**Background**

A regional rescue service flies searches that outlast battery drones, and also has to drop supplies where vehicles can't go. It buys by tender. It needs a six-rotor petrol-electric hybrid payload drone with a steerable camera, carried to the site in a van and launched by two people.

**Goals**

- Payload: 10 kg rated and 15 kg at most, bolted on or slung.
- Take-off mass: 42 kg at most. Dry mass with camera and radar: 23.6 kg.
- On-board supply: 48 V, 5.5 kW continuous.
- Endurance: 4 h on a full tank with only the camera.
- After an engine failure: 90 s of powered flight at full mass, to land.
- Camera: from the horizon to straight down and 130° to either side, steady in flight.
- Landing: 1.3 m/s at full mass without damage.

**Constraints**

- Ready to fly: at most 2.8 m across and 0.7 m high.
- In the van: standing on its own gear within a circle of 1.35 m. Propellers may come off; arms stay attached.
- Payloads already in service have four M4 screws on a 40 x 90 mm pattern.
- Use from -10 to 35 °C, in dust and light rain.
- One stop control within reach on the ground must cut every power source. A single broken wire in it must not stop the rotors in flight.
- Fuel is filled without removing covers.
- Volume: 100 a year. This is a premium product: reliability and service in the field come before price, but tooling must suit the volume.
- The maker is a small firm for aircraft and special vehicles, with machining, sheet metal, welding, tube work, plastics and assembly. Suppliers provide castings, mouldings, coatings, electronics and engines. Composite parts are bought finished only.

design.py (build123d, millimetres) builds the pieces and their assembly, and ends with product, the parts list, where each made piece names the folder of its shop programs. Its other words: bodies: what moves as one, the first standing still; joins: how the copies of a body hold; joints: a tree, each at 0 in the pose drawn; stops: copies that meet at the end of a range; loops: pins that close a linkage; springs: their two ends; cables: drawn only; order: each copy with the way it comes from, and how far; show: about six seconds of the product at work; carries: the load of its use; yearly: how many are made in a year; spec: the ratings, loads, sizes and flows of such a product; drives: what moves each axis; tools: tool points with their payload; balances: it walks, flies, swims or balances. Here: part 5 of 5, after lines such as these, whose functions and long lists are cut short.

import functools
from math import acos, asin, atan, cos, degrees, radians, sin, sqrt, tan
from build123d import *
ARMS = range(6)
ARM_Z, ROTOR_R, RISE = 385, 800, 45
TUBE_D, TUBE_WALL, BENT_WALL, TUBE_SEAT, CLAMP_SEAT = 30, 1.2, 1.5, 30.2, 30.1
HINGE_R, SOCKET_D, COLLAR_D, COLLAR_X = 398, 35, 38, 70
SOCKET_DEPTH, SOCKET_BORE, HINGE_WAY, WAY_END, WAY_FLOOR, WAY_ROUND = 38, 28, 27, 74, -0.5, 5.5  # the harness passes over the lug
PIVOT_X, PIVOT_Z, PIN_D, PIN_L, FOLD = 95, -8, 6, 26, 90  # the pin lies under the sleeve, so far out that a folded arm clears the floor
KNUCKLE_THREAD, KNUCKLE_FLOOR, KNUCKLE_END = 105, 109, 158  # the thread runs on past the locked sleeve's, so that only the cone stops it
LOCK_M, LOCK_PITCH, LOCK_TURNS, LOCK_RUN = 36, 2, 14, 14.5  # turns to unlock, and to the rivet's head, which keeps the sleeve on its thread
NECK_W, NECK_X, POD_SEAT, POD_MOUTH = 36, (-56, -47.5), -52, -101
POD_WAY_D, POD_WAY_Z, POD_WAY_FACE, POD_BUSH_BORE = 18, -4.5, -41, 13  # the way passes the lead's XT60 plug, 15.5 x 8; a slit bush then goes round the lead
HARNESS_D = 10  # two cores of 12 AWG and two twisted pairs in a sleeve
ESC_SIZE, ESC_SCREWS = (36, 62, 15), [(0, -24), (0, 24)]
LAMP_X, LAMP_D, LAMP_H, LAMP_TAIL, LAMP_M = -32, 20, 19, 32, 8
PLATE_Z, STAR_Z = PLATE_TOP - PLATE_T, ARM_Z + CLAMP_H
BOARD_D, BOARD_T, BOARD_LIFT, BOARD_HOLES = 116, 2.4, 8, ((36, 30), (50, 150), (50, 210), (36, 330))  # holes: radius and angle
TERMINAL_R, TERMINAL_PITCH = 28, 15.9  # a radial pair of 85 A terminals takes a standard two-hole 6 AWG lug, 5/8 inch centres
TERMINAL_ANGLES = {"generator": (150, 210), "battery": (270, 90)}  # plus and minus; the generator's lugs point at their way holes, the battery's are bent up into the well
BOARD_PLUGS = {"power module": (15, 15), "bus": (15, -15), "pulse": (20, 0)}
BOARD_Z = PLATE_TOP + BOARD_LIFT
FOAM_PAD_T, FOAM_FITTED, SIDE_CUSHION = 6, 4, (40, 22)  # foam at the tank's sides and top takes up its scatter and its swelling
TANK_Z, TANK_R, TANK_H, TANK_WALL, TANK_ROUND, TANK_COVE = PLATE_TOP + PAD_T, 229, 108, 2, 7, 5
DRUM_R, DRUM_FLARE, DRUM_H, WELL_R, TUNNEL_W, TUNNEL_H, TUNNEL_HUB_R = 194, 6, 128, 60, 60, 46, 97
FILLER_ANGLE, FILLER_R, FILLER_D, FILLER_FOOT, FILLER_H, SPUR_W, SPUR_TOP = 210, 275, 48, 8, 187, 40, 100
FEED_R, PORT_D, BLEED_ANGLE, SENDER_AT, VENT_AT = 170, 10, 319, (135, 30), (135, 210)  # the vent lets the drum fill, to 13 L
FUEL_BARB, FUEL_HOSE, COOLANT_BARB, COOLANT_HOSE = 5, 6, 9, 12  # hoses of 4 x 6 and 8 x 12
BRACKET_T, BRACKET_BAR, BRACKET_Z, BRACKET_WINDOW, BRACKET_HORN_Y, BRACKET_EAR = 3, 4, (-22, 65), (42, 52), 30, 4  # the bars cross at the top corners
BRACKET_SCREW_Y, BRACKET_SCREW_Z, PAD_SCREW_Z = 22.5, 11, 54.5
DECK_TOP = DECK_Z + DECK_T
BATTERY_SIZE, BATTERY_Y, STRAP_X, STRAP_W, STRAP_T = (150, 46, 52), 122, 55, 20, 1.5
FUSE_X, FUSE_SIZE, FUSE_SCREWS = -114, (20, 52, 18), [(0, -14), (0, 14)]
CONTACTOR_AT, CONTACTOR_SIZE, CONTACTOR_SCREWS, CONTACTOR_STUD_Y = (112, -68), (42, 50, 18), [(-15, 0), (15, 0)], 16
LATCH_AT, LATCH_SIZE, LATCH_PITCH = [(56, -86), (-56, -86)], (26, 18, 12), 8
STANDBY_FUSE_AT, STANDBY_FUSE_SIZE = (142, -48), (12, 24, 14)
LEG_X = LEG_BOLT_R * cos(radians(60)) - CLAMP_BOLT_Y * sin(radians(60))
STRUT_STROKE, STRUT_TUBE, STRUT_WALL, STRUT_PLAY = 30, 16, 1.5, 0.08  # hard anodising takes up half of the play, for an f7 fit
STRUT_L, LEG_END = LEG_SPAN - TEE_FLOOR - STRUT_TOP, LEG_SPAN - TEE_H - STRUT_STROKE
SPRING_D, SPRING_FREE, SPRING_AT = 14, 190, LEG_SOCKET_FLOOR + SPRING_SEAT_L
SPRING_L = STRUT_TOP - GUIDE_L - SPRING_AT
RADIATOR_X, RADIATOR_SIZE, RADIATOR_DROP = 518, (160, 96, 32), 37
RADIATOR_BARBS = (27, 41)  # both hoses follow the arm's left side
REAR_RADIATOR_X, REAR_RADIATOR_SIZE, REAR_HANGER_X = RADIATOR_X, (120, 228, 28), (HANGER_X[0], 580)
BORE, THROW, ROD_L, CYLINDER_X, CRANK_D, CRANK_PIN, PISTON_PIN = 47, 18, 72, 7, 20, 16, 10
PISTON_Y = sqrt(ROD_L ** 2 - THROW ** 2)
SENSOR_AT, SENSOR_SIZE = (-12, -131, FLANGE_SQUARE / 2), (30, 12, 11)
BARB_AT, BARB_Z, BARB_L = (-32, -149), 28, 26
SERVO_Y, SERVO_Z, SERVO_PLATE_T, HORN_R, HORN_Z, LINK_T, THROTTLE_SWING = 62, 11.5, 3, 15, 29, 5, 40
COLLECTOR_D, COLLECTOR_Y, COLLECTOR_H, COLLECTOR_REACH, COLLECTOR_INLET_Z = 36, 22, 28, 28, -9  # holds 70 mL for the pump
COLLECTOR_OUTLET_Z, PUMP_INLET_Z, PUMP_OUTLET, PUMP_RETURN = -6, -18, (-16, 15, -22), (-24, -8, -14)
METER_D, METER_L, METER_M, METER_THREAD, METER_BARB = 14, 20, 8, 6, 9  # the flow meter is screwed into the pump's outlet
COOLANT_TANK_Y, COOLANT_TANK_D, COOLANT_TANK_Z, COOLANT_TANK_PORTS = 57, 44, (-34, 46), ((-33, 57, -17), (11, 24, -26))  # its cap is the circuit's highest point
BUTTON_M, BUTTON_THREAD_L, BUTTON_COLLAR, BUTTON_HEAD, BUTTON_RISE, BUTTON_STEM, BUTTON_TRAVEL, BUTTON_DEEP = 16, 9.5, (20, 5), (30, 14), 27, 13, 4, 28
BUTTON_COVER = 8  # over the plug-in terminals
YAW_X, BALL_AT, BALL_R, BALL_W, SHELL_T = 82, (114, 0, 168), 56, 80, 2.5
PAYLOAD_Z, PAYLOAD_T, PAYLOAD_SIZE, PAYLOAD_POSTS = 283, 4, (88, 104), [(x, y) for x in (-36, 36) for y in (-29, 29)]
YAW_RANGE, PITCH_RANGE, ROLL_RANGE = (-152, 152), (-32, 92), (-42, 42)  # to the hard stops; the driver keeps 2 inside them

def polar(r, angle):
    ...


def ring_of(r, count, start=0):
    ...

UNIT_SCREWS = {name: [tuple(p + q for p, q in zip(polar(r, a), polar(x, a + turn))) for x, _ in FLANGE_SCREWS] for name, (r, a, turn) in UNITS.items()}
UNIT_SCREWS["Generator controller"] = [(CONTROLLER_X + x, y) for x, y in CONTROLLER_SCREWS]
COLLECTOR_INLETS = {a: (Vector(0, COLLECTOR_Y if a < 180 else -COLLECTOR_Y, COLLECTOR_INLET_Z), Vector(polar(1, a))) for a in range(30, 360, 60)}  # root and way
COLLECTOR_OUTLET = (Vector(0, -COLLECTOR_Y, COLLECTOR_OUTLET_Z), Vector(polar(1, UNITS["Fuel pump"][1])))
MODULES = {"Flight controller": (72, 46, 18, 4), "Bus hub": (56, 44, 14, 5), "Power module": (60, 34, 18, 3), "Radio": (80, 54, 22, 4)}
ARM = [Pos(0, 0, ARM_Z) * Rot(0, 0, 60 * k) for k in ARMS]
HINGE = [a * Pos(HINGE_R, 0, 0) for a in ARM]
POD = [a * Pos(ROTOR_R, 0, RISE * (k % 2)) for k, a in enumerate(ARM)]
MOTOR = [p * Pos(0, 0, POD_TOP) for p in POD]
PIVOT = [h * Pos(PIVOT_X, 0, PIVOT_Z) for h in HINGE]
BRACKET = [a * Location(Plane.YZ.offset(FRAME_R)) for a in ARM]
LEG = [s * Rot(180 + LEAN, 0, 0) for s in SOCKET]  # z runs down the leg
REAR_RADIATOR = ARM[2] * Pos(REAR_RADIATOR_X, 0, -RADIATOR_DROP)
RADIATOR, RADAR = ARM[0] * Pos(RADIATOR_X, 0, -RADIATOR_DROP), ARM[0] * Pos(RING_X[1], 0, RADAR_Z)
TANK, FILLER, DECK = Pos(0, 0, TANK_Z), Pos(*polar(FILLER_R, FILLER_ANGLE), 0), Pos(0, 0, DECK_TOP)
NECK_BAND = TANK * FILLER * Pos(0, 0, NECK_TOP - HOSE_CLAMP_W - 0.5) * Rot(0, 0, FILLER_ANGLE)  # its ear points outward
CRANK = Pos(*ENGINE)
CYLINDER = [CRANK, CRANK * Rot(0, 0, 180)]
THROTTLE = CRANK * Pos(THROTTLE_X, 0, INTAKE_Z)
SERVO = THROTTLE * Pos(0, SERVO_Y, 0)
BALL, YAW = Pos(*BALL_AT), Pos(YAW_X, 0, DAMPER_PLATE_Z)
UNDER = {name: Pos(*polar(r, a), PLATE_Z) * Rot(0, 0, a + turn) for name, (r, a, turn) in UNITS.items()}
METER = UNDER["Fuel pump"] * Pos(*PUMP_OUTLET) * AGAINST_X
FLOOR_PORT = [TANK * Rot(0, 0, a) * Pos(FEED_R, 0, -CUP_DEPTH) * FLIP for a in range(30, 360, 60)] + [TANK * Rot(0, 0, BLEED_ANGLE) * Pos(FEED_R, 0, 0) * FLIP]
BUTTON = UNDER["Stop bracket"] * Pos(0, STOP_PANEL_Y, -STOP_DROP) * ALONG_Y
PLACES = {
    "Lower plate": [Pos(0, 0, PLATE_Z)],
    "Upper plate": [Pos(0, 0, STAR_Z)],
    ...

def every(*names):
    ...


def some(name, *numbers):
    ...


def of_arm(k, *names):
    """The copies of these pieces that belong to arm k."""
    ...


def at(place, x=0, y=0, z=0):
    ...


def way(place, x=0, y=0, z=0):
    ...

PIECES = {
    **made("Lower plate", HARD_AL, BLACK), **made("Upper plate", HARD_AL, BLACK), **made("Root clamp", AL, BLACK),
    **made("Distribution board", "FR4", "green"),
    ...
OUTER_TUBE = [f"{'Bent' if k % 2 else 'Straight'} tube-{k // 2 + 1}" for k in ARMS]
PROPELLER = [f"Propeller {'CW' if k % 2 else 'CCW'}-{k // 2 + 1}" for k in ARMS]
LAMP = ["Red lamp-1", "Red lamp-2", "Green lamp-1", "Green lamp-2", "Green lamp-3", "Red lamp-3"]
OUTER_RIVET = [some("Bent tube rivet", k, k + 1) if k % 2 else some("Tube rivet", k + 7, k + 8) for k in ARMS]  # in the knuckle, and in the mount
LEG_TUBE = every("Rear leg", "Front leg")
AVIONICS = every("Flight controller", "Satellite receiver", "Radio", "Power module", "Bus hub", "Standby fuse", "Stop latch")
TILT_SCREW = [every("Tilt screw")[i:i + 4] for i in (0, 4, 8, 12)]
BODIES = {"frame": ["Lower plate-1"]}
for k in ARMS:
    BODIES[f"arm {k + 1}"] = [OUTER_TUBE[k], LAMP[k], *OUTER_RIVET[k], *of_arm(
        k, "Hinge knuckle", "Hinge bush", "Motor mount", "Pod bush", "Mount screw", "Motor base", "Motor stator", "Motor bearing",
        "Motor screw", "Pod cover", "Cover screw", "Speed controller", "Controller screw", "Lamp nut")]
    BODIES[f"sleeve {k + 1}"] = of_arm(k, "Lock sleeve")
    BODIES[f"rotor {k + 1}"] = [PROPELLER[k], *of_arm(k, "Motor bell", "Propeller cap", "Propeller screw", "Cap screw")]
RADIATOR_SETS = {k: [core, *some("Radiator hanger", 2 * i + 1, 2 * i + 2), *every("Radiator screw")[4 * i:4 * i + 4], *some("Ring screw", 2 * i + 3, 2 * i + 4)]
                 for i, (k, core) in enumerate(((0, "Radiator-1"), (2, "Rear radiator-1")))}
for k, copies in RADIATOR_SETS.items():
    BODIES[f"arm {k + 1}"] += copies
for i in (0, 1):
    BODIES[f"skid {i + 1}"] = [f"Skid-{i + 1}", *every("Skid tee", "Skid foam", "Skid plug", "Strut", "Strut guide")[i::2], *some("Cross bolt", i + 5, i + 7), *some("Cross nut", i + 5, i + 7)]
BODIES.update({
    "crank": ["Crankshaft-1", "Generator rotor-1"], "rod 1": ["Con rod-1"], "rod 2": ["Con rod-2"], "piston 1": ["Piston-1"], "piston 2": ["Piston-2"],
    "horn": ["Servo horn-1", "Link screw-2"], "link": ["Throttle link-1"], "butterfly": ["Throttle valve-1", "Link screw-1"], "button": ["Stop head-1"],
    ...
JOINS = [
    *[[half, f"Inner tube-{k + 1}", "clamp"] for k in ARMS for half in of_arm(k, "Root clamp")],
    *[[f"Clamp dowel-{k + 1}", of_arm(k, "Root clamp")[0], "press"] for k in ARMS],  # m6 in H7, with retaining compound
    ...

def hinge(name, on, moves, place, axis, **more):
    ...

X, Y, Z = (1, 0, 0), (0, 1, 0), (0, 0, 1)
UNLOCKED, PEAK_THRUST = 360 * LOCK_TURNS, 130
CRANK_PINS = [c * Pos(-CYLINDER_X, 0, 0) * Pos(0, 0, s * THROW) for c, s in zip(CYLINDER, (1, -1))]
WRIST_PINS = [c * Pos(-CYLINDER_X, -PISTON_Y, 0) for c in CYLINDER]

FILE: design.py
JOINTS = [
    # The arms fold for transport, with the aircraft on its skids; the propellers come off if more than one arm is folded.
    # A folded arm's weight holds it on the socket's heel, and its sleeve is run up into the groove there to latch it.
    *[hinge(f"fold {k + 1}", "frame", f"arm {k + 1}", PIVOT[k], Y, range=[0, FOLD], after={f"lock {k + 1}": UNLOCKED},
            holds_by=[f"Lock sleeve-{k + 1}", f"Hinge socket-{k + 1}"]) for k in ARMS],
    *[{**hinge(f"lock {k + 1}", f"arm {k + 1}", f"sleeve {k + 1}", HINGE[k], X, range=[0, 360 * LOCK_RUN]), "type": "screw", "pitch": LOCK_PITCH} for k in ARMS],
    *[hinge(f"rotor {k + 1}", f"arm {k + 1}", f"rotor {k + 1}", MOTOR[k], Z) for k in ARMS],
    *[{**hinge(f"strut {i + 1}", "frame", f"skid {i + 1}", Pos(LEG_X, 0, 0) * LEG[i] * Pos(0, 0, LEG_END), (0, 0, -1), range=[0, STRUT_STROKE]), "type": "slide"} for i in (0, 1)],
    hinge("crank", "frame", "crank", CRANK, X),
    *[hinge(f"big end {i + 1}", "crank", f"rod {i + 1}", CRANK_PINS[i], X) for i in (0, 1)],
    *[{**hinge(f"stroke {i + 1}", "frame", f"piston {i + 1}", WRIST_PINS[i], (0, -1, 0), range=[ROD_L - THROW - PISTON_Y - 0.1, ROD_L + THROW - PISTON_Y + 0.1]),
       "type": "slide"} for i in (0, 1)],
    hinge("servo", "frame", "horn", SERVO, Z, range=[-THROTTLE_SWING, THROTTLE_SWING]),
    hinge("link", "horn", "link", SERVO * Pos(HORN_R, 0, HORN_Z), Z),
    hinge("throttle", "frame", "butterfly", THROTTLE, Z),
    {**hinge("stop", "frame", "button", BUTTON, (0, 0, -1), range=[0, BUTTON_TRAVEL]), "type": "slide"},
    hinge("yaw", "frame", "yoke", YAW, Z, range=list(YAW_RANGE)),
    hinge("pitch", "yoke", "ball", BALL, Y, range=list(PITCH_RANGE)),
    hinge("roll", "ball", "camera", BALL, X, range=list(ROLL_RANGE))]
STOPS = [*[(f"fold {k + 1}", (0, FOLD), of_arm(k, "Hinge knuckle", "Hinge socket")) for k in ARMS],
         *[(f"lock {k + 1}", (360 * LOCK_RUN,), [f"Lock sleeve-{k + 1}", OUTER_RIVET[k][0]]) for k in ARMS], ("yaw", YAW_RANGE, ["Yoke-1", "Yaw stop screw-1"]),
         ("pitch", PITCH_RANGE, ["Pitch stop screw-1", "Yoke-1"]), ("roll", ROLL_RANGE, ["Camera cradle-1", "Rear shell-1"]),
         *[(f"strut {i}", (0,), [f"Strut-{i + 2}", f"Strut pin-{i}"]) for i in (1, 2)], *[(f"strut {i}", (STRUT_STROKE,), [f"Skid tee-{i}", f"Rear leg-{i}"]) for i in (1, 2)]]
SPRINGS = [{"copy": f"Strut spring-{i + 1}", "from": ["frame", at(leg, z=SPRING_AT)], "to": [f"skid {i % 2 + 1}", at(leg, z=SPRING_AT + SPRING_L)]} for i, leg in enumerate(LEG)]

DRIVES = [
    *[{"joint": f"rotor {k + 1}", "by": of_arm(k, "Motor stator", "Motor bell"), "rated": 3.5, "peak": 6.5, "speed": 3200 * 6} for k in ARMS],
    {"joint": "crank", "by": ["Generator stator-1", "Generator rotor-1"], "rated": 8, "peak": 10, "speed": 7000 * 6},
    {"joint": "servo", "by": ["Servo case-1", "Servo horn-1"], "rated": 0.33, "peak": 1, "speed": 350},
    {"joint": "yaw", "by": ["Yaw stator-1", "Yaw bell-1"], "rated": 0.12, "peak": 0.2, "speed": 100},
    {"joint": "pitch", "by": ["Tilt stator-1", "Tilt bell-1"], "rated": 0.06, "peak": 0.1, "speed": 100},
    {"joint": "roll", "by": ["Tilt stator-2", "Tilt bell-2"], "rated": 0.06, "peak": 0.1, "speed": 100}]


def put(copies, side=None, travel=30, **more):
    copies = [copies] if isinstance(copies, str) else copies
    return {"put": copies, **({"from": list(side), "travel": travel} if side else {}), **more}


def screw_in(copies, travel=20):
    """Screws and nuts, each along its own axis; those that point one way go in one step."""
    steps = {}
    for copy in copies:
        name, number = copy.rsplit("-", 1)
        steps.setdefault(tuple(v + 0.0 for v in way(PLACES[name][int(number) - 1], z=1)), []).append(copy)
    return [put(same, side, travel) for side, same in steps.items()]


def group(name, steps, side, travel):
    return [{"group": name, "steps": steps}, put("@" + name, side, travel)]


UP, DOWN, FORE, AFT, PORT, STARBOARD = (0, 0, 1), (0, 0, -1), (1, 0, 0), (-1, 0, 0), (0, 1, 0), (0, -1, 0)

def arm_steps(k):
    out, inward, left, right = (way(ARM[k], *v) for v in (FORE, AFT, PORT, STARBOARD))
    cover = [put(of_arm(k, "Pod cover")), put(of_arm(k, "Speed controller"), UP), *screw_in(of_arm(k, "Controller screw")), put(LAMP[k], DOWN), *screw_in(of_arm(k, "Lamp nut"))]
    pod = [put(of_arm(k, "Motor mount")), put(of_arm(k, "Pod bush"), path=[way(ARM[k], 14), [0, 0, -30]]),
           put(of_arm(k, "Motor base", "Motor stator", "Motor bearing", "Motor bell"), UP), *screw_in(of_arm(k, "Motor screw"), 35),
           *group(f"cover {k + 1}", cover, DOWN, 30), *screw_in(of_arm(k, "Cover screw"))]
    steps = [put(of_arm(k, "Hinge knuckle")), *screw_in(of_arm(k, "Hinge bush")), put(of_arm(k, "Hinge socket"), inward, 60),
             put(of_arm(k, "Hinge pin"), right, 40), put(of_arm(k, "Lock sleeve"), out, 90), put(OUTER_TUBE[k], out, 60), put(OUTER_RIVET[k][0], left, 15),
             put(of_arm(k, "Inner tube"), inward, 50), put(f"Tube rivet-{k + 1}", left, 15)]
    if k in RADIATOR_SETS:
        core, near, far, *screws = RADIATOR_SETS[k]
        steps += [put([near, far], out, 220), put(core, DOWN), *screw_in(screws)]
    if k == 0:
        steps += [put(every("Arm ring"), inward, 290), *screw_in(every("Ring screw")[:2])]
    if k == 4:
        steps.append(put("Arm bumper-1", inward, 330))
    steps += [put(of_arm(k, "Root clamp")[:2], DOWN), put(of_arm(k, "Clamp dowel"), DOWN), put(of_arm(k, "Root clamp")[2:], UP), *screw_in(of_arm(k, "Pinch screw"), 30)]
    return steps + [*group(f"pod {k + 1}", pod, out, 60), put(OUTER_RIVET[k][1], UP, 15), *screw_in(of_arm(k, "Mount screw"))]


def bracket_steps(k):
    """The bracket comes down clear of its cushion, and its screws draw it in."""
    bench = [put(of_arm(k, "Tank bracket")), put(of_arm(k, "Tank pad"), way(ARM[k], -1)), *screw_in(of_arm(k, "Pad screw"))]
    return [{"group": f"bracket {k + 1}", "steps": bench}, put(f"@bracket {k + 1}", path=[way(ARM[k], FOAM_FITTED), [0, 0, 130]]), *screw_in(of_arm(k, "Bracket screw"), 12)]


ENGINE_STEPS = [
    put(every("Crankcase", "Crankshaft", "Crank bearing", "Con rod", "Piston", "Generator stator", "Generator rotor", "Spark plug", "Coolant barb", "Head sensor",
              "Intake pipe", "Silencer", "Throttle body", "Throttle valve")),
    put("Engine cradle-1", UP), *screw_in(every("Engine screw")), *screw_in(every("Isolator")),
    put("Servo plate-1", UP), *screw_in(every("Servo screw")[:2]), put(["Servo case-1", "Servo horn-1"], UP, 40), *screw_in(every("Servo screw")[2:]),
    put("Throttle link-1", UP), *screw_in(every("Link screw")), *group("boot", [put("Intake boot-1"), put("Hose clamp-1", AFT), put("Hose clamp-2", FORE)], FORE, 30), put("Air cleaner-1", FORE)]
GIMBAL_STEPS = [
    put("Yoke-1"), put(["Yaw stator-1", "Yaw bell-1"], UP), *screw_in(every("Yaw screw")[4:]),
    *group("damper plate", [put("Damper plate-1"), *screw_in(every("Yaw stop screw"), 25), *screw_in(every("Yaw stop nut"), 25)], UP, 30),
    *screw_in(every("Yaw screw")[:4]), put(["Gimbal driver-1", "Yaw bush-1"], UP),
    put(every("Damper rubber"), UP), put("Gimbal plate-1", UP), put(every("Damper pin"), UP, 35), put(every("Damper cap"), DOWN, 6),
    *group("pitch drive", [put("Drive disc-1"), put(["Tilt stator-1", "Tilt bell-1"], PORT), *screw_in(TILT_SCREW[1])], STARBOARD, 40), *screw_in(TILT_SCREW[0]),
    *group("idler", [put("Idler disc-1"), put(["Idler inner-1", "Idler outer-1"], STARBOARD, 20), put("Idler bush-1", PORT, 20), *screw_in(every("Pitch stop screw"), 12)], PORT, 20),
    *group("rear half", [put(["Tilt stator-2", "Tilt bell-2"]), put("Camera cradle-1", FORE), *screw_in(TILT_SCREW[3]), put("Camera-1", FORE, 50),
                         *screw_in(every("Camera screw")), put("Rear shell-1", AFT, 60), *screw_in(TILT_SCREW[2])], AFT, 130),
    *group("front half", [put("Front shell-1"), put("Window-1", FORE)], FORE, 60), *screw_in(every("Shell screw"))]
DOWN_LEG = [way(leg, z=1) for leg in LEG]


def strut_steps(i):
    """The strut is pushed up against its spring until its pin is in."""
    n, down = i + 1, DOWN_LEG[i]
    return [put(f"Spring seat-{n}", down, 310), put(f"Strut spring-{n}", down, 290), *group(f"strut {n}", [put(f"Strut guide-{n}"), put(f"Strut-{n}", down)], down, 110),
            put(f"Strut bush-{n}", down, 90), put(f"Skid tee-{n}", down, 40)]


GEAR_STEPS = [
    put(LEG_TUBE[0], DOWN_LEG[0], 40), put("Brace clamp-1", DOWN_LEG[0], 170), put("Brace-1", PORT, 40), put(every("Payload clamp"), PORT, 380),
    put("Brace clamp-2", PORT, 40), put(LEG_TUBE[1], DOWN_LEG[1], 290), *[put(LEG_TUBE[i], DOWN_LEG[i], 40) for i in (2, 3)],
    *[step for i in range(4) for step in strut_steps(i)], put(every("Strut pin"), FORE), put(every("Skid"), FORE, 450),
    put(some("Skid foam", 1, 2), AFT, 170), put(some("Skid foam", 3, 4), FORE, 170), *screw_in(every("Skid plug")),
    *screw_in(every("Cross bolt", "Brace screw"), 35), *screw_in(every("Cross nut"), 10), *screw_in(every("Ring screw")[6:])]
DECK_STEPS = [
    put("Deck-1"), put(every("Deck spar"), DOWN), put(every("Deck rib"), DOWN), put("Deck grommet-1", UP, 10),
    put(every("Canopy post"), UP), *screw_in(every("Post screw")[8:]), put(every("Deck cushion"), DOWN), put(every("Tank cushion")[6:], UP),
    put(every("Battery fuse", "Contactor"), UP), *screw_in(every("Fuse screw", "Contactor screw")), put(every("Battery"), UP), put(every("Battery strap"), in_place="threaded")]

# Harnesses and hoses are laid as their ends are fitted; they are not in the order
ORDER = [
    put("Lower plate-1"), put(every("Grommet"), UP, 10), put(every(*UNIT_SCREWS), DOWN), *screw_in(every("Unit screw"), 35), *screw_in(every("Flow meter"), 10),
    put(every("Leg socket"), DOWN), *screw_in(every("Leg screw")),
    put(every("Stop body", "Stop head"), way(BUTTON, z=1)), put("Stop nut-1", way(BUTTON, z=-1), 15), put("Stop contacts-1", way(BUTTON, z=-1), 15),
    put(every("Board standoff"), UP), *screw_in(every("Board screw")[:4]),
    put(every("Engine post", "Gimbal post"), DOWN), *screw_in(every("Engine post screw") + every("Gimbal post screw")[4:]),
    put("Distribution board-1", UP), *screw_in(every("Board screw")[4:]), put(every("Tank cushion")[:6], UP),
    *[step for k in ARMS for step in group(f"arm {k + 1}", arm_steps(k), UP, 80)],
    *group("upper plate", [put("Upper plate-1"), put("Well grommet-1", UP, 10), put(every("Deck post"), UP), *screw_in(every("Post screw")[:4]), put("Deck column-1", UP, 120)], UP, 40),
    *screw_in(every("Clamp bolt"), 60), *screw_in(every("Clamp nut"), 15),
    *group("generator set", ENGINE_STEPS, DOWN, 90), *[put(copy, DOWN, 20) for copy in every("Isolator washer", "Isolator nut")],
    put("Payload plate-1", DOWN), *screw_in(every("Gimbal post screw")[:4]), *group("gimbal", GIMBAL_STEPS, DOWN, 60), *screw_in(every("Gimbal screw"), 12), *GEAR_STEPS,
    *group("tank", [put("Tank-1"), put("Filler neck-1", UP), put("Neck band-1", UP, 60), *screw_in(every("Port grommet", "Sender grommet")), *screw_in(every("Tank fitting", "Rollover valve")),
                    put("Bleed fitting-1", DOWN, 140), put("Level sender-1", UP, 140), *screw_in(every("Side cushion"))], UP, 160),
    *[step for k in ARMS for step in bracket_steps(k)],
    *group("radar", [put("Radar hood-1"), put("Pilot camera-1", UP), *screw_in(every("Pilot screw")), put("Radar-1", DOWN), *screw_in(every("Hood screw"))], UP, 50),
    *screw_in(every("Tab screw")[:2]), *screw_in(every("Tab screw")[2:], 50),
    *group("deck", DECK_STEPS, UP, 40), *screw_in(every("Post screw")[4:8]), put(AVIONICS, UP),
    put("Canopy-1", UP, 130), put(every("Canopy washer"), UP), put(every("Thumb nut"), UP),
    *group("cap", [put("Filler cap-1"), put("Cap gasket-1", DOWN, 40), put("Cap vent-1", UP)], UP, 40),
    put(PROPELLER[::2], UP), put(PROPELLER[1::2], UP), *screw_in(every("Propeller screw"), 25), put(every("Propeller cap"), UP), *screw_in(every("Cap screw"))]


def cable(d, finish, *points, body="frame", place=Location()):
    """Through points in order; a name among them changes the body that carries those that follow."""
    spots = []
    for point in points:
        if isinstance(point, str):
            body = point
        else:
            spots.append((body, Vector(at(place, *point))))
    ways = [(b - a).normalized() for (_, a), (_, b) in zip(spots[:1] + spots, spots[1:] + spots[-1:])]
    return {"d": d, "finish": finish, "through": [[name, [round(v, 1) for v in p], [round(v, 3) for v in w]] for (name, p), w in zip(spots, ways)]}


def arm_harness(k):
    """It lies in the inner tube as a loose spiral, which gives the 25 that the fold draws out. A plug at the hinge lets the outer arm come off at its pin."""
    rise, reach, over_lug = RISE * (k % 2), TUBE_D / 2 - TUBE_WALL - HARNESS_D / 2 - 0.2, (WAY_FLOOR + HINGE_WAY / 2) / 2
    spiral = [(80 + 8 * i, *polar(reach * sin(radians(90 * min(i, 45 - i, 8) / 8)) ** 2, 34 * i)) for i in range(1, 46)]
    bend = [(562, 0, 0), (597, 0, 9), (649, 0, 36), (684, 0, rise)] if rise else []
    way_in = [(ROTOR_R + x, 0, rise + POD_WAY_Z) for x in (POD_SEAT - 14, POD_SEAT)]
    return cable(HARNESS_D, "black rubber", (BOARD_D / 2, 0, -6), (74, 0, -2), *spiral, (HINGE_R + WAY_END, 0, over_lug), f"arm {k + 1}",
                 (HINGE_R + KNUCKLE_FLOOR + 5, 0, over_lug), (545, 0, 0), *bend, *way_in, (ROTOR_R + POD_WAY_FACE + 2, -1, rise - 4), (ROTOR_R - ESC_SIZE[0] / 2, -8, rise - 4), place=ARM[k])


def on_deck(*points):
    return [(x, y, DECK_TOP + z) for x, y, z in points]


def barb_end(root, out):
    """Two points that lead a hose straight off one of the collector's barbs."""
    return [tuple(root + out * reach + Vector(0, 0, PLATE_Z)) for reach in (COLLECTOR_REACH, COLLECTOR_REACH + 10)]


def sump_hose(a):
    """It bows round the way hole or the engine's post that lies in its line."""
    side, straight = {30: 1, 90: -1, 150: -1, 210: 1, 270: -1, 330: -1}[a], barb_end(*COLLECTOR_INLETS[a])
    start, bow = (straight[:1], ((66, 8, 9), (90, 10, 9), (112, 6, 9), (138, 1, 9))) if a % 180 == 90 else (straight, ((84, 10, 10), (112, 4, 9), (134, 0, 9)))
    return cable(FUEL_HOSE, FUEL, *start, *[(*polar(r, a + side * turn), PLATE_Z - drop) for r, turn, drop in bow], (*polar(FEED_R - 16, a), PLATE_Z - 9.5))


def socket(name, copy, end, i):
    """The floor of socket i at one end of a module."""
    x, y, z, count = MODULES[name]
    return at(PLACES[name][copy - 1], end * (x / 2 - 2), y / (count + 0.5) * (i - (count - 1) / 2), z / 2)


def hub(end, i):
    return socket("Bus hub", 1, end, i)


def radio_socket(end, i):
    return socket("Radio", 1, end, i)


def supply(copy, end, i):
    return socket("Power module", copy, end, i)


def pilot(copy, end, i):
    return socket("Flight controller", copy, end, i)


def latch(copy, i):
    return at(PLACES["Stop latch"][copy - 1], LATCH_PITCH * (i - 1), 0, LATCH_SIZE[2] - 2)


def past_hinge(k, radiator, y, high):
    """Beside an arm, then in a free length past its hinge and on to a barb."""
    return [at(ARM[k], 360, y, -29), f"arm {k + 1}", at(radiator, -24, y, 1 - high / 2), at(radiator, -12, y, -high / 2)]


def to_radiator(i):
    return past_hinge(0, RADIATOR, RADIATOR_BARBS[i], RADIATOR_SIZE[2])


def to_rear_radiator(i):
    return past_hinge(2, REAR_RADIATOR, -RADIATOR_BARBS[i], REAR_RADIATOR_SIZE[2])


def barb_tip(i):
    return at(CYLINDER[i], *BARB_AT, BARB_Z + BARB_L)


def stop_contact(side):
    return at(BUTTON, 4 * side, 0, -BUTTON_DEEP - BUTTON_COVER)


PLUG_Z, LUG_Z = BOARD_Z + 18, BOARD_Z + 11
INNER_LUG, OUTER_LUG = TERMINAL_R - TERMINAL_PITCH / 2, TERMINAL_R + TERMINAL_PITCH / 2
RED, DARK, GREY, FUEL = "red rubber", "black rubber", "grey rubber", "yellow rubber"
PHASES = ring_of(2.8, 3)
# Rails
#   48 V bus, 107 A in hover at 42 kg and 280 A for the seconds of full thrust: the generator controller gives 115 A (fused, 6 AWG to J1-J4); two 6S packs
#     in series, good for 300 A, give the rest (165 A, 200 A when sagged) through the 200 A fuse and the contactor (6 AWG to J5-J8)
#   12 V 10 A and 5 V 4 A, twice. Power module 1 is fed from the packs' side of the contactor through the 5 A standby fuse, so it is live whenever the packs
#     are plugged in, but for a hand-held stop; it feeds the radio and the hub. Power module 2 is fed from the bus through F1 (5 A) and J9; it feeds the hub's second input and
#     flight controller 2, and it alone feeds the payload. Either keeps both flight controllers, the radio (by its Ethernet lead) and the engine running.
#   Rotor commands, twice: CAN from the hub to J10, and six pulse lines from flight controller 2 to J20, which a speed controller follows when CAN falls silent
# Loads
#   rotor motors 1-6, 18 A in hover and 46 A peak from the bus: speed controller in each pod; arm harness (2 x 12 AWG, CAN and pulse pairs) from J11-J16, J21-J26;
#     three phase leads of 12 AWG, 35 A in hover and 68 A peak
#   lamps, 12 V 0.04 A: the speed controller's outlet, lamp lead
#   starter-generator, 95 A a phase: generator controller, three phase leads of 6 AWG; its CAN lead comes from the ignition module
#   spark plugs, injector, fuel pump and its solenoid, coolant pump, throttle servo, crank and head sensors, 12 V 4 A: ignition module, on the engine loom from the hub
#   yaw, pitch and roll motors with their encoders, and the camera, 12 V 3 A: gimbal driver, on the payload loom; their leads pass the hollow axes
#   radar and pilot's camera, 12 V 0.5 A: nose loom from the hub;  level sender and satellite receivers, 5 V: the flight controllers
#   flow meter, 5 V: ignition module, which counts the fuel burnt and sends it on CAN
#   video: Ethernet pairs in the payload and nose looms to the hub's switch, and its Ethernet lead to the radio
# Start and stop
#   Two bistable latches work apart from each other. Latch 1 holds the contactor, which pre-charges the bus before it closes; latch 2 holds the generator
#   controller's output relay and, by that unit's lead, the ignition module and the fuel solenoid. The radio's start pulse sets each through the closed side
#   of its own changeover contact in the button. Pressing the button, or the radio's stop pulse, resets both, and they stay so until the next start.
#   A stop is a contact that closes: a bounce or a broken wire at the button or the radio changes nothing in flight, and a latch or switch that fails takes off
#   only its own source. The radio tries both latches before it lets the rotors arm. The packs are unplugged for storage.
#   The hand-held sender makes the radio reset both latches and, 1 s later, latch power module 1 off until the packs are unplugged. This off line is a
#   core in the radio's supply lead, and it too works by a contact that closes.
# The plugs at the cables' ends, the ear clamps on the hoses' barbs and the ties that hold both to the frame are left off
CABLES = [
    *[arm_harness(k) for k in ARMS],
    *[cable(4.5, RED, (ESC_SIZE[0] / 2, y, -9 - x), (28.5 + 0.7 * x, y, -4 - 0.7 * x), (33 + x, y, 7), (33 + x, y, 16), body=f"arm {k + 1}", place=POD[k]) for k in ARMS for x, y in PHASES],
    *[cable(2, DARK, (-ESC_SIZE[0] / 2, 14, -4), (-25, 13, -4), (-30, 8, -6), (LAMP_X, 2.5, -9.5), body=f"arm {k + 1}", place=POD[k]) for k in ARMS],
    # generator and battery
    *[cable(8, "orange rubber", (-110, y, 300), (-100, y, 311), (-99, y, 332), (-111, y, 346), (-128, y, 349)) for y in (-10, 0, 10)],
    *[cable(8, colour, (-128, s * 42, 345), (-107, s * 43, 343), (-89, s * 42, 348), (-78, s * 41, 356), (-64, s * 38, 377), (-50, s * 31, 385), (*polar(OUTER_LUG, a), LUG_Z))
      for colour, s, a in zip((RED, DARK), (1, -1), TERMINAL_ANGLES["generator"])],
    cable(8, DARK, *on_deck((BATTERY_SIZE[0] / 2, BATTERY_Y, 35), (106, 110, 39), (116, 87, 45), (104, 58, 52), (52, 28, 57), (16, 18, 44), (1, 12, 9)), (-3, 18, 419), (0, INNER_LUG, LUG_Z)),
    cable(8, RED, *on_deck((BATTERY_SIZE[0] / 2, -BATTERY_Y, 35), (91, -116, 33), (103, -106, 29), (CONTACTOR_AT[0], CONTACTOR_AT[1] - CONTACTOR_STUD_Y - 6, 23))),
    cable(8, RED, *on_deck((CONTACTOR_AT[0] - 3, CONTACTOR_AT[1] + CONTACTOR_STUD_Y + 5, 23), (89, -38, 39), (52, -22, 54), (16, -13, 44), (-1, -9, 10)), (1, -11, 421), (0, -INNER_LUG, LUG_Z)),
    *[cable(8, RED, *on_deck((-BATTERY_SIZE[0] / 2, s * BATTERY_Y, 40), (-110, s * 111, 45), (-132, s * 84, 43), (-131, s * 53, 31), (FUSE_X, s * FUSE_SIZE[1] / 2, 12))) for s in (1, -1)],
    # power module 1: from the contactor's pack stud through the standby fuse, back to the packs' minus; out to the hub and the radio
    cable(3, RED, *on_deck((CONTACTOR_AT[0] + 7, CONTACTOR_AT[1] - CONTACTOR_STUD_Y, 22), (132, -79, 22), (139, -70, 20), (STANDBY_FUSE_AT[0], STANDBY_FUSE_AT[1] - 9, STANDBY_FUSE_SIZE[2]))),
    cable(3, RED, *on_deck((STANDBY_FUSE_AT[0], STANDBY_FUSE_AT[1] + 9, STANDBY_FUSE_SIZE[2]), (139, -25, 24), (132, -3, 26), (120, 16, 14)), supply(1, 1, 1)),
    cable(3, DARK, *on_deck((BATTERY_SIZE[0] / 2, BATTERY_Y - 10, 28), (95, 104, 28), (116, 78, 26), (123, 50, 16), (116, 36, 11)), supply(1, 1, 2)),
    cable(4, RED, supply(1, 1, 0), *on_deck((118, 5, 9), (123, -8, 8), (115, -19, 7)), hub(1, 2)),
    cable(4, RED, supply(1, -1, 2), *on_deck((30, 33, 10), (2, 36, 15), (-25, 48, 24), (-44, 58, 24), (-57, 59, 21), (-66, 52, 15)), radio_socket(1, 1)),
    # power module 2: from J9; out to the hub and flight controller 2
    cable(4, RED, (*BOARD_PLUGS["power module"], PLUG_Z), (13, 9, 417), (-1, 22, 470), *on_deck((-10, 15, -6), (-18, 18, 23), (-37, 33, 36), (-59, 46, 28), (-74, 50, 14)), supply(2, 1, 0)),
    cable(3, RED, supply(2, 1, 1), *on_deck((-70, 62, 15), (-47, 63, 27), (-9, 51, 32), (15, 24, 25), (29, 1, 11)), hub(-1, 4)),
    cable(3, RED, supply(2, 1, 2), *on_deck((-60, 70, 8)), pilot(2, -1, 2)),
    # latch 1: radio, button, contactor; latch 2: radio, button, generator controller
    cable(3, RED, radio_socket(-1, 1), *on_deck((-64, -54, 14), (-45, -66, 22), (0, -75, 30), (32, -83, 29), (43, -85, 23)), latch(1, 0)),
    cable(3, RED, latch(1, 1), *on_deck((50, -80, 31), (27, -57, 41), (-2, -30, 32), (-11, -15, 18), (-13, -6, -1)), (-10, 2, 470), (-12, 11, 422), (-20, 17, 407), (-32, 24, 398),
          (-54, 36, 393), (-66, 43, 383), (-71, 47, 364), (-83, 53, 341), (-110, 64, 332), (-138, 77, 331), stop_contact(-1)),
    cable(3, RED, latch(1, 2), *on_deck((60, -80, 30), (63, -62, 31), (74, -57, 14), (CONTACTOR_AT[0] - CONTACTOR_SIZE[0] / 2, CONTACTOR_AT[1] + 6, 9))),
    cable(3, RED, radio_socket(-1, 2), *on_deck((-75, -55, 14), (-69, -69, 24), (-65, -79, 22)), latch(2, 0)),
    cable(3, RED, latch(2, 1), *on_deck((-52, -79, 31), (-39, -53, 38), (-23, -18, 26), (-18, 0, 0)), (-16, 4, 470), (-14, 8, 421), (-20, 14, 405), (-34, 21, 397),
          (-57, 34, 395), (-72, 43, 383), (-75, 46, 363), (-87, 50, 340), (-112, 59, 334), (-137, 75, 336), stop_contact(1)),
    cable(3, RED, latch(2, 2), *on_deck((-44, -79, 30), (-29, -55, 37), (-15, -27, 24), (-10, -14, -1)), (-10, -13, 470), (-13, -10, 423), (-21, -13, 407), (-35, -20, 398),
          (-59, -33, 395), (-74, -41, 384), (-76, -46, 364), (-81, -52, 339), (-107, -67, 340), (-130, -67, 342), (-143, -60, 343), (-152, -50, 345)),
    # rotor commands: CAN, and pulses
    cable(3, GREY, (*BOARD_PLUGS["bus"], PLUG_Z), (15, -13, 421), *on_deck((13, -7, -12), (19, -8, 4), (32, -10, 9)), hub(-1, 3)),
    cable(3, GREY, (*BOARD_PLUGS["pulse"], PLUG_Z), (19, 3, 420), *on_deck((12, 12, -12), (20, 18, 17), (41, 27, 30), (55, 39, 26), (52, 50, 15)), pilot(2, 1, 0)),
    # avionics: hub to both flight controllers and the radio; their satellite receivers, radio leads and the level sender
    cable(3, GREY, hub(1, 0), *on_deck((123, -36, 13), (120, -34, 34), (97, -35, 32), (71, -49, 17), (52, -57, 11)), pilot(1, 1, 2)),
    cable(3, GREY, hub(1, 3), *on_deck((116, -8, 13), (119, 8, 22), (96, 41, 25), (60, 64, 14)), pilot(2, 1, 2)),
    cable(4, "blue rubber", hub(1, 1), *on_deck((123, -29, 8), (132, -18, 23), (117, -9, 34), (80, -13, 29), (39, -41, 30), (-20, -59, 33), (-66, -69, 29), (-87, -60, 17)), radio_socket(-1, 3)),
    cable(3, GREY, pilot(2, 1, 1), *on_deck((64, 55, 7), (109, 43, 6), (136, 20, 4))),
    cable(3, GREY, pilot(1, -1, 2), *on_deck((-61, -61, 6), (-104, -48, 5), (-136, -20, 4))),
    *[cable(3, GREY, pilot(copy, -1, i), *on_deck((-45, s * 52, 10), (-53, s * 48, 11)), radio_socket(s, 0)) for copy, i, s in ((1, 3, -1), (2, 0, 1))],
    cable(3, GREY, (*polar(*SENDER_AT), TANK_Z + DRUM_H + 10), *on_deck((110, 76, 2), (96, 84, 10), (70, 89, 11)), pilot(2, 1, 3)),
    # engine loom; the screened spark leads keep 15 clear of the fuel hoses
    cable(5, GREY, hub(-1, 0), *on_deck((31, -33, 12), (19, -27, 14), (8, -20, 9), (1, -16, -4)), (-3, -16, 472), (-9, -13, 423), (-16, -17, 406), (-31, -25, 398),
          (-54, -37, 396), (-68, -47, 384), (-72, -47, 358), (-70, -52, 347), (-65, -62, 343), (-58, -75, 348)),
    cable(5, DARK, (-72, -138, 350), (-66, -160, 336), (-61, -177, 305), (-61, -178, 274), (-61, -160, 263)),
    cable(5, DARK, (-60, -102, 340), (-54, -84, 331), (-50, -55, 329), (-50, 0, 329), (-50, 60, 329), (-49, 125, 329), (-47, 174, 308), (-47, 178, 274), (-47, 160, 263)),
    cable(3, GREY, (-77, -98, 351), (-92, -74, 338), (-112, -60, 336), (-140, -50, 345)),
    cable(3, GREY, (-66, -86, 340), (-66, -68, 330), (-63, -52, 313), (-61, -44, 296)),
    cable(3, GREY, at(CRANK, *SENSOR_AT[:2], SENSOR_AT[2] + SENSOR_SIZE[2]), (-67, -129, 322), (-69, -124, 340)),
    cable(3, RED, (-44, -112, 344), (-10, -118, 340), (14, -114, 340), (30, -106, 340)),
    cable(3, RED, (-42, -83, 343), (-32, -50, 335), (-28, 0, 335), (-18, 50, 337), (20, 70, 338), (53, 92, 336)),
    cable(3, RED, (-37, -86, 343), (-16, -68, 332), (24, -62, 329), (70, -58, 330), (110, -48, 326), (128, -36, 320), (135, -30, 317)),
    cable(3, GREY, (-39, -84.5, 347), (-27, -52, 341), (-23, 0, 341), (-14, 46, 342), (30, 58, 336), (85, 62, 322), (112, 62, 308), (130, 62, 305)),
    cable(3, GREY, Vector(at(METER, z=METER_L - 5)) - Vector(0, 0, METER_D / 2), (85, -107, 329), (50, -112, 320), (0, -119, 330), (-30, -118, 338), (-45, -116, 343)),
    # payload and nose looms
    cable(4, GREY, hub(-1, 1), *on_deck((35, -24, 9), (19, -17, 8), (9, -11, -5)), (9, -7, 471), (13, -7, 422), (21, -12, 405), (34, -20, 397),
          (56, -33, 395), (69, -41, 382), (74, -43, 362), (70, -37, 333), (63, -19, 306), (61, -10, 292), (61, -3, 277)),
    cable(4, GREY, hub(-1, 2), *on_deck((34, -18, 11), (19, -10, 16), (8, -1, 10), (5, 5, -5)), (10, 5, 470), (15, 5, 422), (23, 9, 406), (37, 16, 398),
          (57, 29, 394), (68, 35, 383), (74, 39, 364), (86, 40, 350), (106, 39, 344), (150, 36, 356), (191, 34, 357), (228, 33, 360), (261, 28, 386), (285, 23, 409), (299, 20, 420)),
    cable(3, DARK, (299, 20, 470), (290, 20, 484), (300, 17, 499), (325, 12, 499)),
    # gimbal
    cable(2, DARK, (54, -8, 274), (47, -8, 273), (43, -8, 267), (48, -8, 262), (61.5, -8, 262)),
    *[cable(2, DARK, (65, s * 2, 273), (74, s * 2, 278), (YAW_X, s * 1.5, 272), "yoke", (YAW_X, s * 1.5, 252), (YAW_X, s * 2, 242), (YAW_X, s * 8, 239.5), (YAW_X, s * 36, 239.5),
            (YAW_X + 2, s * 47, 236), (YAW_X + 4.5, s * 50.5, 225), (YAW_X + 5, s * 50.5, 208), (YAW_X + 5, s * 50.5, 190), (YAW_X + 6, s * 51.5, 177), *end) for s, end in (
        (1, [(BALL_AT[0] - 23, 52, BALL_AT[2] + 3), (BALL_AT[0] - 17.5, 52, BALL_AT[2])]),
        (-1, [(BALL_AT[0] - 20, -52.8, BALL_AT[2] + 1), (BALL_AT[0] - 10, -53.5, BALL_AT[2]), (BALL_AT[0] - 3, -53.3, BALL_AT[2]), "ball", (BALL_AT[0], -48, BALL_AT[2]), (BALL_AT[0], -39, BALL_AT[2]), (114, -34, 172), (114, -31, 182), (114, -24.5, 193),
              (113, -9, 202), (107, -2, 203), "camera", (101, -9, 202), (100, -18, 199), (99, -24, 194), (97, -24, 188), (95, -20, 184)]))],  # a rolling loop for the roll axis
    cable(2, DARK, (BALL_AT[0], -37, BALL_AT[2] - 2), (100, -33, 158), (80, -27, 160), (72, -17, 164), body="ball"),
    # fuel: the pump sucks from the six sumps through the sealed collector; a pickup that is not wet seals itself. The regulator returns to the tank's standpipe,
    # and the pressure hose runs from the flow meter to the injector. Out of reach are 0.1 L when level and 0.4 L at 20 degrees of tilt.
    # The sender gauges only what stands over the tunnels; the last 3.5 L are counted down by the flow meter, from that level or from the amount filled
    *[sump_hose(a) for a in COLLECTOR_INLETS],
    cable(FUEL_HOSE, FUEL, barb_end(*COLLECTOR_OUTLET)[0], (24, -57, 352), (34, -66, 347), at(UNDER["Fuel pump"], 0, -37, PUMP_INLET_Z)),
    cable(FUEL_HOSE, FUEL, at(UNDER["Fuel pump"], *PUMP_RETURN), (94, -86, 350), (106, -90, 353), (*polar(FEED_R - 16, BLEED_ANGLE), PLATE_Z - 5)),
    cable(FUEL_HOSE, DARK, at(METER, z=METER_L + METER_BARB), (126, -81, 333), (135, -63, 324), (140, -44, 315)),
    # the drum's vent, led down the well and out under the frame, away from the exhaust
    cable(FUEL_HOSE, FUEL, (*polar(*VENT_AT), TANK_Z + DRUM_H + 26), *on_deck((-110, -63, 27), (-94, -51, 43), (-60, -25, 51), (-28, -4, 43), (-10, 4, 25), (-6, 4, -1)),
          (-2, 6, 469), (6, 12, 422), (16, 17, 405), (30, 25, 398), (52, 36, 395), (65, 42, 382), (74, 45, 361), (87, 52, 347), (103, 66, 344), (125, 90, 349), (136, 115, 348),
          (140, 135, 337), (140, 150, 322)),
    # the tank's bonding wire, from the band on its neck to a bracket's screw
    cable(2, DARK, *[at(NECK_BAND, 0, -y, z) for y, z in ((25.8, 3), (28, -12), (29, -60))], (-246, -90, 421), (-240, -50, 403), (-232, -27, 397),
          at(BRACKET[3], BRACKET_SCREW_Y, BRACKET_SCREW_Z, BRACKET_T + 2.7)),
    # coolant: pump, radiator, heads, rear radiator, header tank, pump; the hoses meet the heads in moulded elbows
    cable(COOLANT_HOSE, DARK, (91.4, 90.4, 340), (125, 84, 338), (165, 90, 338), (218, 78, 346), (262, 58, 352), (305, 44, 355), *to_radiator(1)),
    cable(COOLANT_HOSE, DARK, barb_tip(0), (-76, -153, 331), (-46, -157, 337), (0, -160, 341), (50, -162, 343), (96, -146, 343), (140, -112, 344), (172, -66, 348), (185, -24, 353), (187, 14, 350),
          (196, 46, 348), (222, 58, 351), (260, 43, 353), (303, 30, 355), *to_radiator(0)),
    cable(COOLANT_HOSE, DARK, barb_tip(1), (-30, 169, 332), (-51, 205, 345), (-85, 244, 351), (-125, 277, 355), *to_rear_radiator(0)),
    cable(COOLANT_HOSE, DARK, at(UNDER["Coolant tank"], *COOLANT_TANK_PORTS[0]), (-65, 264, 348), (-102, 284, 351), *to_rear_radiator(1)),
    cable(COOLANT_HOSE, DARK, at(UNDER["Coolant tank"], *COOLANT_TANK_PORTS[1]), (10, 205, 336), (3, 170, 338), (10, 142, 340), (32.6, 124.4, 340))]


def running(leg, **moves):
    return {"move": {"crank": 720 + 1440 * leg, **{f"rotor {k + 1}": 1080 * leg * (-1) ** k for k in ARMS}, **moves}, "seconds": 1.7, "steady": True}


product = {
    "name": "Hybrid hexacopter payload drone",
    "yearly": 100,
    "pieces": PIECES,
    "bodies": BODIES,
    "joins": JOINS,
    "joints": JOINTS,
    "stops": [{"joint": joint, "at": end, "between": pair} for joint, ends, pair in STOPS for end in ends],
    "loops": [*[{"between": [f"rod {i + 1}", f"piston {i + 1}"], "at": at(WRIST_PINS[i]), "axis": X} for i in (0, 1)],
              {"between": ["link", "butterfly"], "at": at(THROTTLE, HORN_R, 0, HORN_Z), "axis": Z}],
    "springs": SPRINGS,
    "drives": DRIVES,
    "tools": [{"on": "Payload plate-1", "at": [YAW_X, 0, PAYLOAD_Z], "payload_kg": 10}],
    "balances": True,  # it flies; at rest it stands on its skids
    "carries": [{"on": ["Payload plate-1"], "newtons": 150}, {"on": every("Payload clamp"), "newtons": 150}],  # 15 kg, on the payload face in place of the gimbal, or slung from the clamps
    "cables": CABLES,
    "order": ORDER,
    "show": [{"move": {"crank": 720, "servo": -30}, "seconds": 1},
             running(1, servo=35, yaw=-90, pitch=30, roll=20), running(2, servo=15, yaw=90, pitch=80, roll=-20), running(3, servo=0, yaw=0, pitch=0, roll=0)],
    "spec": {"grams": 23600, "volts": 48, "watts": 5500,
             "flows": [{"of": "petrol", "bar": 0, "in": at(TANK * FILLER, z=FILLER_H - 5), "out": at(FLOOR_PORT[0], -14, 0, 11), "bore": 3}],
             "loads": [{"on": f"Motor mount-{k + 1}", "newtons": PEAK_THRUST, "way": UP, "at": at(MOTOR[k])} for k in (0, 1)]},
}
